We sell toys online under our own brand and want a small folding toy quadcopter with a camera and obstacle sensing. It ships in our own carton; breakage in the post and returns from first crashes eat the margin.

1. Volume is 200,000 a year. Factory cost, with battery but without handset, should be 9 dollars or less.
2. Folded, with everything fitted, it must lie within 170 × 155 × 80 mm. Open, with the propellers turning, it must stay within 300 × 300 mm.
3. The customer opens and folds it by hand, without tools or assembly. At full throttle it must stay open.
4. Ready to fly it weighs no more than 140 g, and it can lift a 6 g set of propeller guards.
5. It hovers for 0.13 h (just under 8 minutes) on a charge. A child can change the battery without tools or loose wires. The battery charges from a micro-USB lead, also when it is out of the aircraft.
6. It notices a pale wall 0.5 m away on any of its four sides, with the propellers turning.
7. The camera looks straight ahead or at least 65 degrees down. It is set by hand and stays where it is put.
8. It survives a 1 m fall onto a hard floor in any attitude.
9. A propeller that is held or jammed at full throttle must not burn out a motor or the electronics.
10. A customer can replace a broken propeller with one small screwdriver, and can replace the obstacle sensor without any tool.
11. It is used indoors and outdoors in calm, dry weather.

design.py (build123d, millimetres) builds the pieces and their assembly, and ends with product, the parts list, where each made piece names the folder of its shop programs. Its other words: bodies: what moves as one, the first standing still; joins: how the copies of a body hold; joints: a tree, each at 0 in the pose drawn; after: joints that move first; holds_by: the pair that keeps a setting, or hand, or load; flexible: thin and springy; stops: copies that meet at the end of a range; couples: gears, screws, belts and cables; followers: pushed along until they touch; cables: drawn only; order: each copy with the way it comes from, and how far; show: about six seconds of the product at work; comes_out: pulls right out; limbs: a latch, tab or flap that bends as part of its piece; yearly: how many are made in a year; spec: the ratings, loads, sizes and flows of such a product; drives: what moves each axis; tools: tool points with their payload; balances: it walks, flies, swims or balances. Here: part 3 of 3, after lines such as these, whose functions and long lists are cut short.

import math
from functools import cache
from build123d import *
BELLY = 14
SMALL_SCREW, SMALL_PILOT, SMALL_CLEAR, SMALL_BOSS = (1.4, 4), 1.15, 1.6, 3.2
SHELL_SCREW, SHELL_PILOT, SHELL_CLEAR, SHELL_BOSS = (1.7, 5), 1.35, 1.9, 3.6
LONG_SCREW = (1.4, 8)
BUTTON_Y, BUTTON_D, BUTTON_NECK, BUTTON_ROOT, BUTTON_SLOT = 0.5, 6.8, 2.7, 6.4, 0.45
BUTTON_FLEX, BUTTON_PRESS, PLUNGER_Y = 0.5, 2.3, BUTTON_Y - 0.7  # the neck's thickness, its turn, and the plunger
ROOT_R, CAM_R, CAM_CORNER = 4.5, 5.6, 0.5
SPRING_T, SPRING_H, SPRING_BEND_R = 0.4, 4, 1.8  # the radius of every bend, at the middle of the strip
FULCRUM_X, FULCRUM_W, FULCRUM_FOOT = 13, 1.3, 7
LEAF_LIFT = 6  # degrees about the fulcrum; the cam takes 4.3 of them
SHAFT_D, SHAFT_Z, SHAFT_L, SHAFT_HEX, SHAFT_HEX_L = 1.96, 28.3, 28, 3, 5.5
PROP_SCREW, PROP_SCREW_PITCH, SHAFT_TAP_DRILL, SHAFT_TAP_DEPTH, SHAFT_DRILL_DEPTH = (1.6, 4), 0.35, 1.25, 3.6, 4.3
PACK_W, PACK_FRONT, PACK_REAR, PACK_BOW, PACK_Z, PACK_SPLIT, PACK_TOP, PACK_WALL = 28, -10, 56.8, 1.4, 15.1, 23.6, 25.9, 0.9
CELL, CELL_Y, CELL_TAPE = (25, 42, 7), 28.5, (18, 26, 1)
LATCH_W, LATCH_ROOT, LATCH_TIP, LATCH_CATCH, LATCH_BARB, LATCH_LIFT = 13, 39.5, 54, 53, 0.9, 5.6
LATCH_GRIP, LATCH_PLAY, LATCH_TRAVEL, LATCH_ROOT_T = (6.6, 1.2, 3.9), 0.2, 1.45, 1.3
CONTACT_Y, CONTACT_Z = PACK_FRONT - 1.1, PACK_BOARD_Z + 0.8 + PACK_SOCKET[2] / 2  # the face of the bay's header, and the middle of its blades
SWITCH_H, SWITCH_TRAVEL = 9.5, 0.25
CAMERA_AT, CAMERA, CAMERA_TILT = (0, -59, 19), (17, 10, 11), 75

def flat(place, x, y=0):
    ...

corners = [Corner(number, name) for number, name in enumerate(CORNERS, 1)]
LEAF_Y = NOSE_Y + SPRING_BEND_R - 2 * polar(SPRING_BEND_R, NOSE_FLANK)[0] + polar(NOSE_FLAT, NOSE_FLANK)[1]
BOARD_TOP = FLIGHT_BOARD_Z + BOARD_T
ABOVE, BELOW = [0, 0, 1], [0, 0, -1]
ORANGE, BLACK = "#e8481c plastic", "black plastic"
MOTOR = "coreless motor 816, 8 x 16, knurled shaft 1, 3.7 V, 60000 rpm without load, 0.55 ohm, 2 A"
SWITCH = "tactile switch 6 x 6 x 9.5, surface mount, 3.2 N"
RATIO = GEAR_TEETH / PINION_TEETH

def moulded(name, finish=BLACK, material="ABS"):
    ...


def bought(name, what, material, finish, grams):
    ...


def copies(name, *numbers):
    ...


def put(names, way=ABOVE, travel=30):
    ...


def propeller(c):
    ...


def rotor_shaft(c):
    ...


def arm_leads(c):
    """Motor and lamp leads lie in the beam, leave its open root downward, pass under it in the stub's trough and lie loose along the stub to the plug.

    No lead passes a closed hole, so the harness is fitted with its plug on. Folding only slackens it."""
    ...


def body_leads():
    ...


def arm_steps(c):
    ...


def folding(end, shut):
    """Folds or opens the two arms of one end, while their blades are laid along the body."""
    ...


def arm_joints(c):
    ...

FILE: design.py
def detent_latch(c):
    """The leaf from its fulcrum to its nose, which the cam lifts against the preload."""
    return {"name": f"{c.name} detent", "of": f"Detent spring-{c.n}", "box": [[-2.6, ROOT_R - 0.7, -0.1], [FULCRUM_X, LEAF_Y + 2.5, SPRING_H + 0.1]],
            "at": [*flat(c.spring, FULCRUM_X, LEAF_Y), c.spring_z + SPRING_H / 2], "axis": [0, 0, -c.hand], "range": [0, LEAF_LIFT]}


def arm_bodies(c):
    n = c.n
    return {
        f"{c.name} arm": [f"Arm-{n}", f"Pod cover-{n}", f"Motor can-{n}", f"Arm lamp-{n}", f"Small screw-{n}", *copies("Bush", n, n + 4)],
        f"{c.name} rotor": [rotor_shaft(c), f"Main gear-{n}", propeller(c), f"Propeller screw-{n}"],
        f"{c.name} motor shaft": [f"Motor shaft-{n}", f"Pinion-{n}"],
    }


def arm_joins(c):
    n = c.n
    return [[f"Bush-{n}", f"Pod cover-{n}", "press"], [f"Bush-{n + 4}", f"Arm-{n}", "press"], [f"Motor can-{n}", f"Pod cover-{n}", "press"], [f"Pod cover-{n}", f"Arm-{n}", "snap"],
            [f"Pinion-{n}", f"Motor shaft-{n}", "press"], [f"Main gear-{n}", rotor_shaft(c), "press"], [f"Arm lamp-{n}", f"Pod cover-{n}", "glue"],
            [f"Detent spring-{n}", "Lower shell-1", "clamp"],
            [f"Propeller screw-{n}", rotor_shaft(c), "glue"],  # a thread-locking patch that a driver undoes
            [f"Arm socket-{n}", "Flight board-1", "solder"], [f"Arm plug-{n}", f"Arm socket-{n}", "press"]]  # the plug's own friction lock


product = {
    "name": "Folding toy quadcopter with obstacle turret",
    "yearly": 200000,
    "pieces": {
        **moulded("Upper shell", ORANGE), **moulded("Lower shell"), **moulded("Tail cap"), **moulded("Nose grille"), **moulded("Battery tray"),
        **moulded("Arm"), **moulded("Pod cover"), **moulded("Main gear", "white plastic", "acetal (POM)"), **moulded("Pinion", "white plastic", "acetal (POM)"),
        **moulded("Propeller A", "#2b2d31 plastic", "PP"), **moulded("Propeller B", "#2b2d31 plastic", "PP"),
        **moulded("Turret base"), **moulded("Turret tub"), **moulded("Turret hood"),
        **moulded("Camera front"), **moulded("Camera back"), **moulded("Camera clamp"), **moulded("Battery case"), **moulded("Battery lid"),
        "Detent spring": {"folder": "detent_spring", "material": "stainless spring steel 301", "finish": "stainless steel", "flexible": True},
        **{f"Rotor shaft {hand}": {"folder": f"rotor_shaft_{hand.lower()}", "material": "bolt steel 23MnB4", "finish": "nickel",
                                   "threads": [{"male": False, "d": PROP_SCREW[0], "pitch": PROP_SCREW_PITCH, "from": [0, 0, SHAFT_L], "to": [0, 0, SHAFT_L - SHAFT_TAP_DEPTH]}]} for hand in "AB"},
        # The boards' green is their solder mask
        "Flight board": {"folder": "flight_board", "material": "FR4", "finish": "green plastic"},
        "Turret board": {"folder": "turret_board", "material": "FR4", "finish": "green plastic"},
        "Battery board": {"folder": "battery_board", "material": "FR4", "finish": "green plastic"},
        "Small screw": {"bought": "TAPPING %gx%g" % SMALL_SCREW, "finish": "blackened steel"},
        "Shell screw": {"bought": "TAPPING %gx%g" % SHELL_SCREW, "finish": "blackened steel"},
        "Long screw": {"bought": "TAPPING %gx%g" % LONG_SCREW, "finish": "blackened steel"},
        "Propeller screw": {"bought": "ISO7045 M%gx%g" % PROP_SCREW, "finish": "blackened steel"},
        "Friction ring": {"bought": "ORING 3x1"},
        **bought("Bush", "sintered bronze bush 2 x 4 x 2", "sintered bronze SINT-A50, oil-soaked", "bronze", 0.13),
        **bought("Motor can", MOTOR, "steel, nickel plated", "nickel", 3.7),
        **bought("Motor shaft", MOTOR, "stainless steel", "steel", 0.15),
        **bought("Arm lamp", "LED 3 mm, white, 3 V, 20 mA, 0.06 W, with leads", "epoxy", "clear", 0.08),
        **bought("Infrared emitter", "LED 3 mm, 940 nm infrared, 20 degree beam, 1.3 V, 20 mA, 0.03 W", "epoxy", "#15151c plastic", 0.08),
        **bought("Infrared receiver", "infrared receiver module 38 kHz, 5 mm all-round dome, with daylight filter, amplifier, band-pass and demodulator, 3 V, 0.5 mA", "epoxy", "#0c0c10 plastic", 0.3),
        **bought("Switch body", SWITCH, "pa6", BLACK, 0.25),
        **bought("Switch button", SWITCH, "pom", "grey plastic", 0.09),
        **bought("Arm socket", "JST PH header B4B-PH-K, 4 way, 2 A", "pa6", "white plastic", 0.2),
        **bought("Arm plug", "JST PH plug PHR-4 with crimp contacts, 2 A", "pa6", "white plastic", 0.15),
        **bought("Video socket", "JST PH header B3B-PH-K, 3 way, 2 A", "pa6", "white plastic", 0.15),
        **bought("Video plug", "JST PH plug PHR-3 with crimp contacts, 2 A", "pa6", "white plastic", 0.12),
        **bought("Turret socket", "board socket strip with contacts, 4 way, 2.54 mm pitch", "pbt, glass-filled", BLACK, 0.17),
        **bought("Turret header", "stacking pin header 1x4, 4 way, 2.54 mm pitch, 25 mm pins", "pbt and brass", BLACK, 0.48),
        **bought("Bay header", "blade connector, header, 4 way, 2 mm pitch, angled, high body, 6 A a blade, 5000 matings", "pbt and brass", BLACK, 1),
        **bought("Battery socket", "blade connector, socket with fork contacts, 4 way, 2 mm pitch, angled, 6 A a contact, 5000 matings", "pbt and phosphor bronze", BLACK, 0.55),
        **bought("Cell", "lithium polymer pouch cell 702540, 3.7 V, 600 mAh, 25 C, with leads and a protection board that cuts off at over- and undervoltage, short circuit and, by its own thermistor, heat", "foil pouch, lithium polymer", "silver foil", 14),
        **bought("Cell tape", "double-sided foam tape, 1 mm", "foam", "white foam", 0.05),
        **bought("Barometer foam", "self-adhesive open-cell foam cap 4.4 x 3.6 x 3", "foam", "black foam", 0.01),
        **bought("Camera module", "camera module 720p, 7 x 7, with flat cable", "plastic and glass", BLACK, 0.3),
        **bought("Video board", "Wi-Fi video module with optical flow sensor, 3.7 V, 0.8 W", "FR4", "blue paint", 1.4),
    },
    "bodies": {
        "frame": ["Lower shell-1"],
        **{name: parts for c in corners for name, parts in arm_bodies(c).items()},
        "camera": ["Camera front-1", "Camera back-1", "Camera module-1", *copies("Long screw", 3, 4), *copies("Friction ring", 1, 2)],
        "battery": ["Battery case-1", "Battery lid-1", "Battery board-1", "Battery socket-1", "Cell tape-1", "Cell-1"],
        "switch button": ["Switch button-1"],
    },
    "joins": [
        *[join for c in corners for join in arm_joins(c)],
        *[[name, "Flight board-1", "solder"] for name in ("Video socket-1", "Turret socket-1", "Switch body-1", "Bay header-1")],
        *[[name, "Turret board-1", "solder"] for name in ("Turret header-1", "Infrared receiver-1", *copies("Infrared emitter", 1, 2, 3, 4))],
        ["Video plug-1", "Video socket-1", "press"],  # the plug's own friction lock
        ["Barometer foam-1", "Flight board-1", "glue"], ["Turret base-1", "Upper shell-1", "snap"], ["Battery socket-1", "Battery board-1", "solder"],
        ["Battery lid-1", "Battery case-1", "weld"],  # ultrasonic; the ridge that melts away is not drawn
        ["Cell tape-1", "Battery case-1", "glue"], ["Cell-1", "Cell tape-1", "glue"],
    ],
    "joints": [
        *[joint for c in corners for joint in arm_joints(c)],
        {"name": "camera tilt", "type": "hinge", "on": "frame", "moves": "camera", "at": list(CAMERA_AT), "axis": [1, 0, 0], "range": [0, CAMERA_TILT], "holds_by": ["Friction ring-1", "Camera clamp-1"]},
        {"name": "battery slide", "type": "slide", "on": "frame", "moves": "battery", "at": [0, CELL_Y, CONTACT_Z], "axis": [0, 1, 0], "range": [0, 72], "comes_out": True,
         "after": {"battery latch": LATCH_LIFT}, "holds_by": ["Battery case-1", "Lower shell-1"]},  # the latch's two barbs hook into the belly
        {"name": "switch", "type": "slide", "on": "frame", "moves": "switch button", "at": [0, BUTTON_Y, BOARD_TOP + SWITCH_H], "axis": BELOW, "range": [0, SWITCH_TRAVEL]},
    ],
    "limbs": [
        {"name": "power button", "of": "Upper shell-1", "box": [[-BUTTON_D / 2 - 0.2, BUTTON_Y - BUTTON_D / 2 - 0.2, 40], [BUTTON_D / 2 + 0.2, BUTTON_ROOT, 47]], "at": [0, BUTTON_ROOT, 45.6], "axis": [1, 0, 0], "range": [0, BUTTON_PRESS]},
        {"name": "battery latch", "of": "Battery case-1", "box": [[-LATCH_W / 2 - 0.3, LATCH_ROOT, PACK_Z - LATCH_GRIP[2] - 0.2], [LATCH_W / 2 + 0.3, LATCH_TIP + 0.3, PACK_Z + LATCH_ROOT_T + 0.2]], "at": [0, LATCH_ROOT, PACK_Z + PACK_WALL / 2], "axis": [1, 0, 0], "range": [0, LATCH_LIFT]},
        *[detent_latch(c) for c in corners],
    ],
    "followers": [
        {"joint": "switch", "between": ["Switch button-1", "power button"], "toward": -1},
        *[{"joint": f"{c.name} detent", "between": [f"{c.name} detent", f"Arm-{c.n}"], "toward": -1} for c in corners],
    ],
    "stops": [
        *[{"joint": f"{c.name} fold", "at": at, "between": [f"Arm-{c.n}", "Lower shell-1"]} for c in corners for at in (0, c.fold)],
        {"joint": "camera tilt", "at": 0, "between": ["Camera back-1", "Lower shell-1"]},
        {"joint": "camera tilt", "at": CAMERA_TILT, "between": ["Camera back-1", "Camera clamp-1"]},
        {"joint": "battery slide", "at": 0, "between": ["Battery case-1", "Lower shell-1"]},
    ],
    # The teeth are greased before the pod's cover goes on, with a synthetic PTFE grease that is safe on acetal and ABS.
    "couples": [{"follows": f"{c.name} motor", "drive": f"{c.name} rotor", "ratio": -RATIO, "between": [f"Pinion-{c.n}", f"Main gear-{c.n}"]} for c in corners],
    # 0.58 mN m an ampere at the motor, 85% through the gears. Hover: 5,300 rpm, 2.7 mN m, 0.95 A in the winding at 74% duty.
    # Full throttle: 7,000 rpm, 4.8 mN m, 1.6 A, for 1.7 times the weight. The motor bears 1.35 A for long and 2 A while it speeds up.
    # Its winding of 0.55 ohm would take 6.7 A at a standstill; the controller's current limit holds it to 2 A, which is the peak torque.
    "drives": [{"joint": f"{c.name} rotor", "by": [f"Motor can-{c.n}", f"Motor shaft-{c.n}"], "rated": 0.0042, "peak": 0.0062, "speed": 42000} for c in corners],
    "tools": [{"on": "Lower shell-1", "at": [0, 0, BELLY], "payload_kg": 0.006}],
    "balances": True,

    # Supply rails
    #   VBAT 3.7 V, 3.2 A in hover, 6.8 A at full throttle and 8.4 A at most: cell, 10 A fuse on the battery board, blade connector (two 6 A blades a pole) soldered into the flight board's planes.
    #   VSW 3.7 V, 0.4 A: VBAT behind the power switch's MOSFET; it feeds the regulator and the video board.
    #   3.0 V, 80 mA: the regulator, for controller, radio, inertial sensor, barometer and turret.
    #   VBUS 5 V, 0.3 A: the battery's micro-USB socket, for its charger.
    # Loads and inputs
    #   Each motor, 2 A: a low-side MOSFET with a freewheel diode and a 10 milliohm shunt, pins 1 and 2 of its arm plug, two 0.8 mm leads.
    #     Each shunt has an analogue input of its own. The controller cuts the duty back at 2 A, and stops all motors when one has stayed there for 0.3 s.
    #   Each arm lamp, 10 mA: the lamp MOSFET and a resistor, pins 3 and 4 of the same plug, two 0.5 mm leads.
    #   Video board with flow sensor: three-way plug (VSW, ground, serial line); the camera hangs on its flat cable.
    #   Turret: four-pin header (3.0 V, ground, serial line, the receiver's logic output); its emitters send 38 kHz bursts in turn.
    #   Radio: a wire aerial, a quarter wave long.
    #   The power button latches VSW on and off; without it the gates are pulled low and the motors stop. There are no brakes or encoders.
    "cables": [*[wire for c in corners for wire in arm_leads(c)], *body_leads()],
    "order": [
        *[step for c in corners for step in arm_steps(c)],
        {"group": "camera", "steps": [{"put": ["Camera front-1"]}, put("Camera module-1", (0, 1, 0), 10), put("Camera back-1", (0, 1, 0), 10), put(copies("Long screw", 3, 4), (0, 1, 0), 14),
                                      put("Friction ring-1", (-1, 0, 0), 5), put("Friction ring-2", (1, 0, 0), 5)]},
        {"group": "flight board", "steps": [{"put": ["Flight board-1"]}, put(["Switch body-1", "Switch button-1"], travel=12),
                                            put([*copies("Arm socket", 1, 2, 3, 4), "Video socket-1", "Turret socket-1", "Barometer foam-1"], travel=15), put("Bay header-1", BELOW, 6)]},
        {"group": "top", "steps": [{"put": ["Upper shell-1"]}, put("Tail cap-1", travel=12), put("Nose grille-1", BELOW), put(copies("Small screw", 13, 14, 15), BELOW)]},
        {"group": "turret board", "steps": [{"put": ["Turret board-1"]}, put("Turret header-1", BELOW, 6), put(copies("Infrared emitter", 1, 2, 3, 4), travel=8), put("Infrared receiver-1", travel=10)]},
        {"group": "turret", "steps": [{"put": ["Turret base-1"]}, put("Turret tub-1", travel=8), put("@turret board"), put("Turret hood-1", travel=16), put(copies("Long screw", 1, 2), BELOW, 32)]},
        {"group": "battery board", "steps": [{"put": ["Battery board-1"]}, put("Battery socket-1", travel=6)]},
        {"group": "battery", "steps": [{"put": ["Battery case-1"]}, put("Cell tape-1", travel=12), put("Cell-1", travel=12), put("@battery board", travel=12), put("Battery lid-1", travel=10)]},
        {"put": ["Lower shell-1"]},
        put("@camera"), put("Camera clamp-1", travel=15), put(copies("Small screw", 9, 10), travel=10),
        put("Video board-1", travel=20), put(copies("Small screw", 11, 12), travel=16),
        put("Battery tray-1", travel=12), put(copies("Small screw", 5, 6), travel=10),
        put("@flight board", travel=18), put(copies("Small screw", 7, 8), travel=15),
        *[put(f"@arm {c.n}", travel=35) for c in corners], put(copies("Detent spring", 1, 2, 3, 4), travel=12),
        # Each arm comes with its harness finished; the leads are laid in the stub's trough as the arm goes on its post.
        put([*copies("Arm plug", 1, 2, 3, 4), "Video plug-1"], travel=12),
        put("@top", travel=40), put(copies("Shell screw", 1, 2, 3, 4, 5, 6), BELOW, 20),
        put([propeller(c) for c in corners], travel=15), put(copies("Propeller screw", 1, 2, 3, 4), travel=8),
        put("@turret", travel=16), put("@battery", (0, 1, 0), 72),
    ],
    "show": [
        folding("rear", True), folding("front", True), folding("front", False), folding("rear", False),
        {"move": {"power button": BUTTON_PRESS}, "seconds": 0.3},
        {"move": {"power button": 0}, "light": True, "seconds": 0.3},
        {"move": {**{f"{c.name} rotor": 1800 for c in corners}, "camera tilt": 60}, "seconds": 2.6, "steady": True},
    ],
    "spec": {"grams": 105, "volts": 3.7, "watts": 12, "run_hours": 0.13},
}
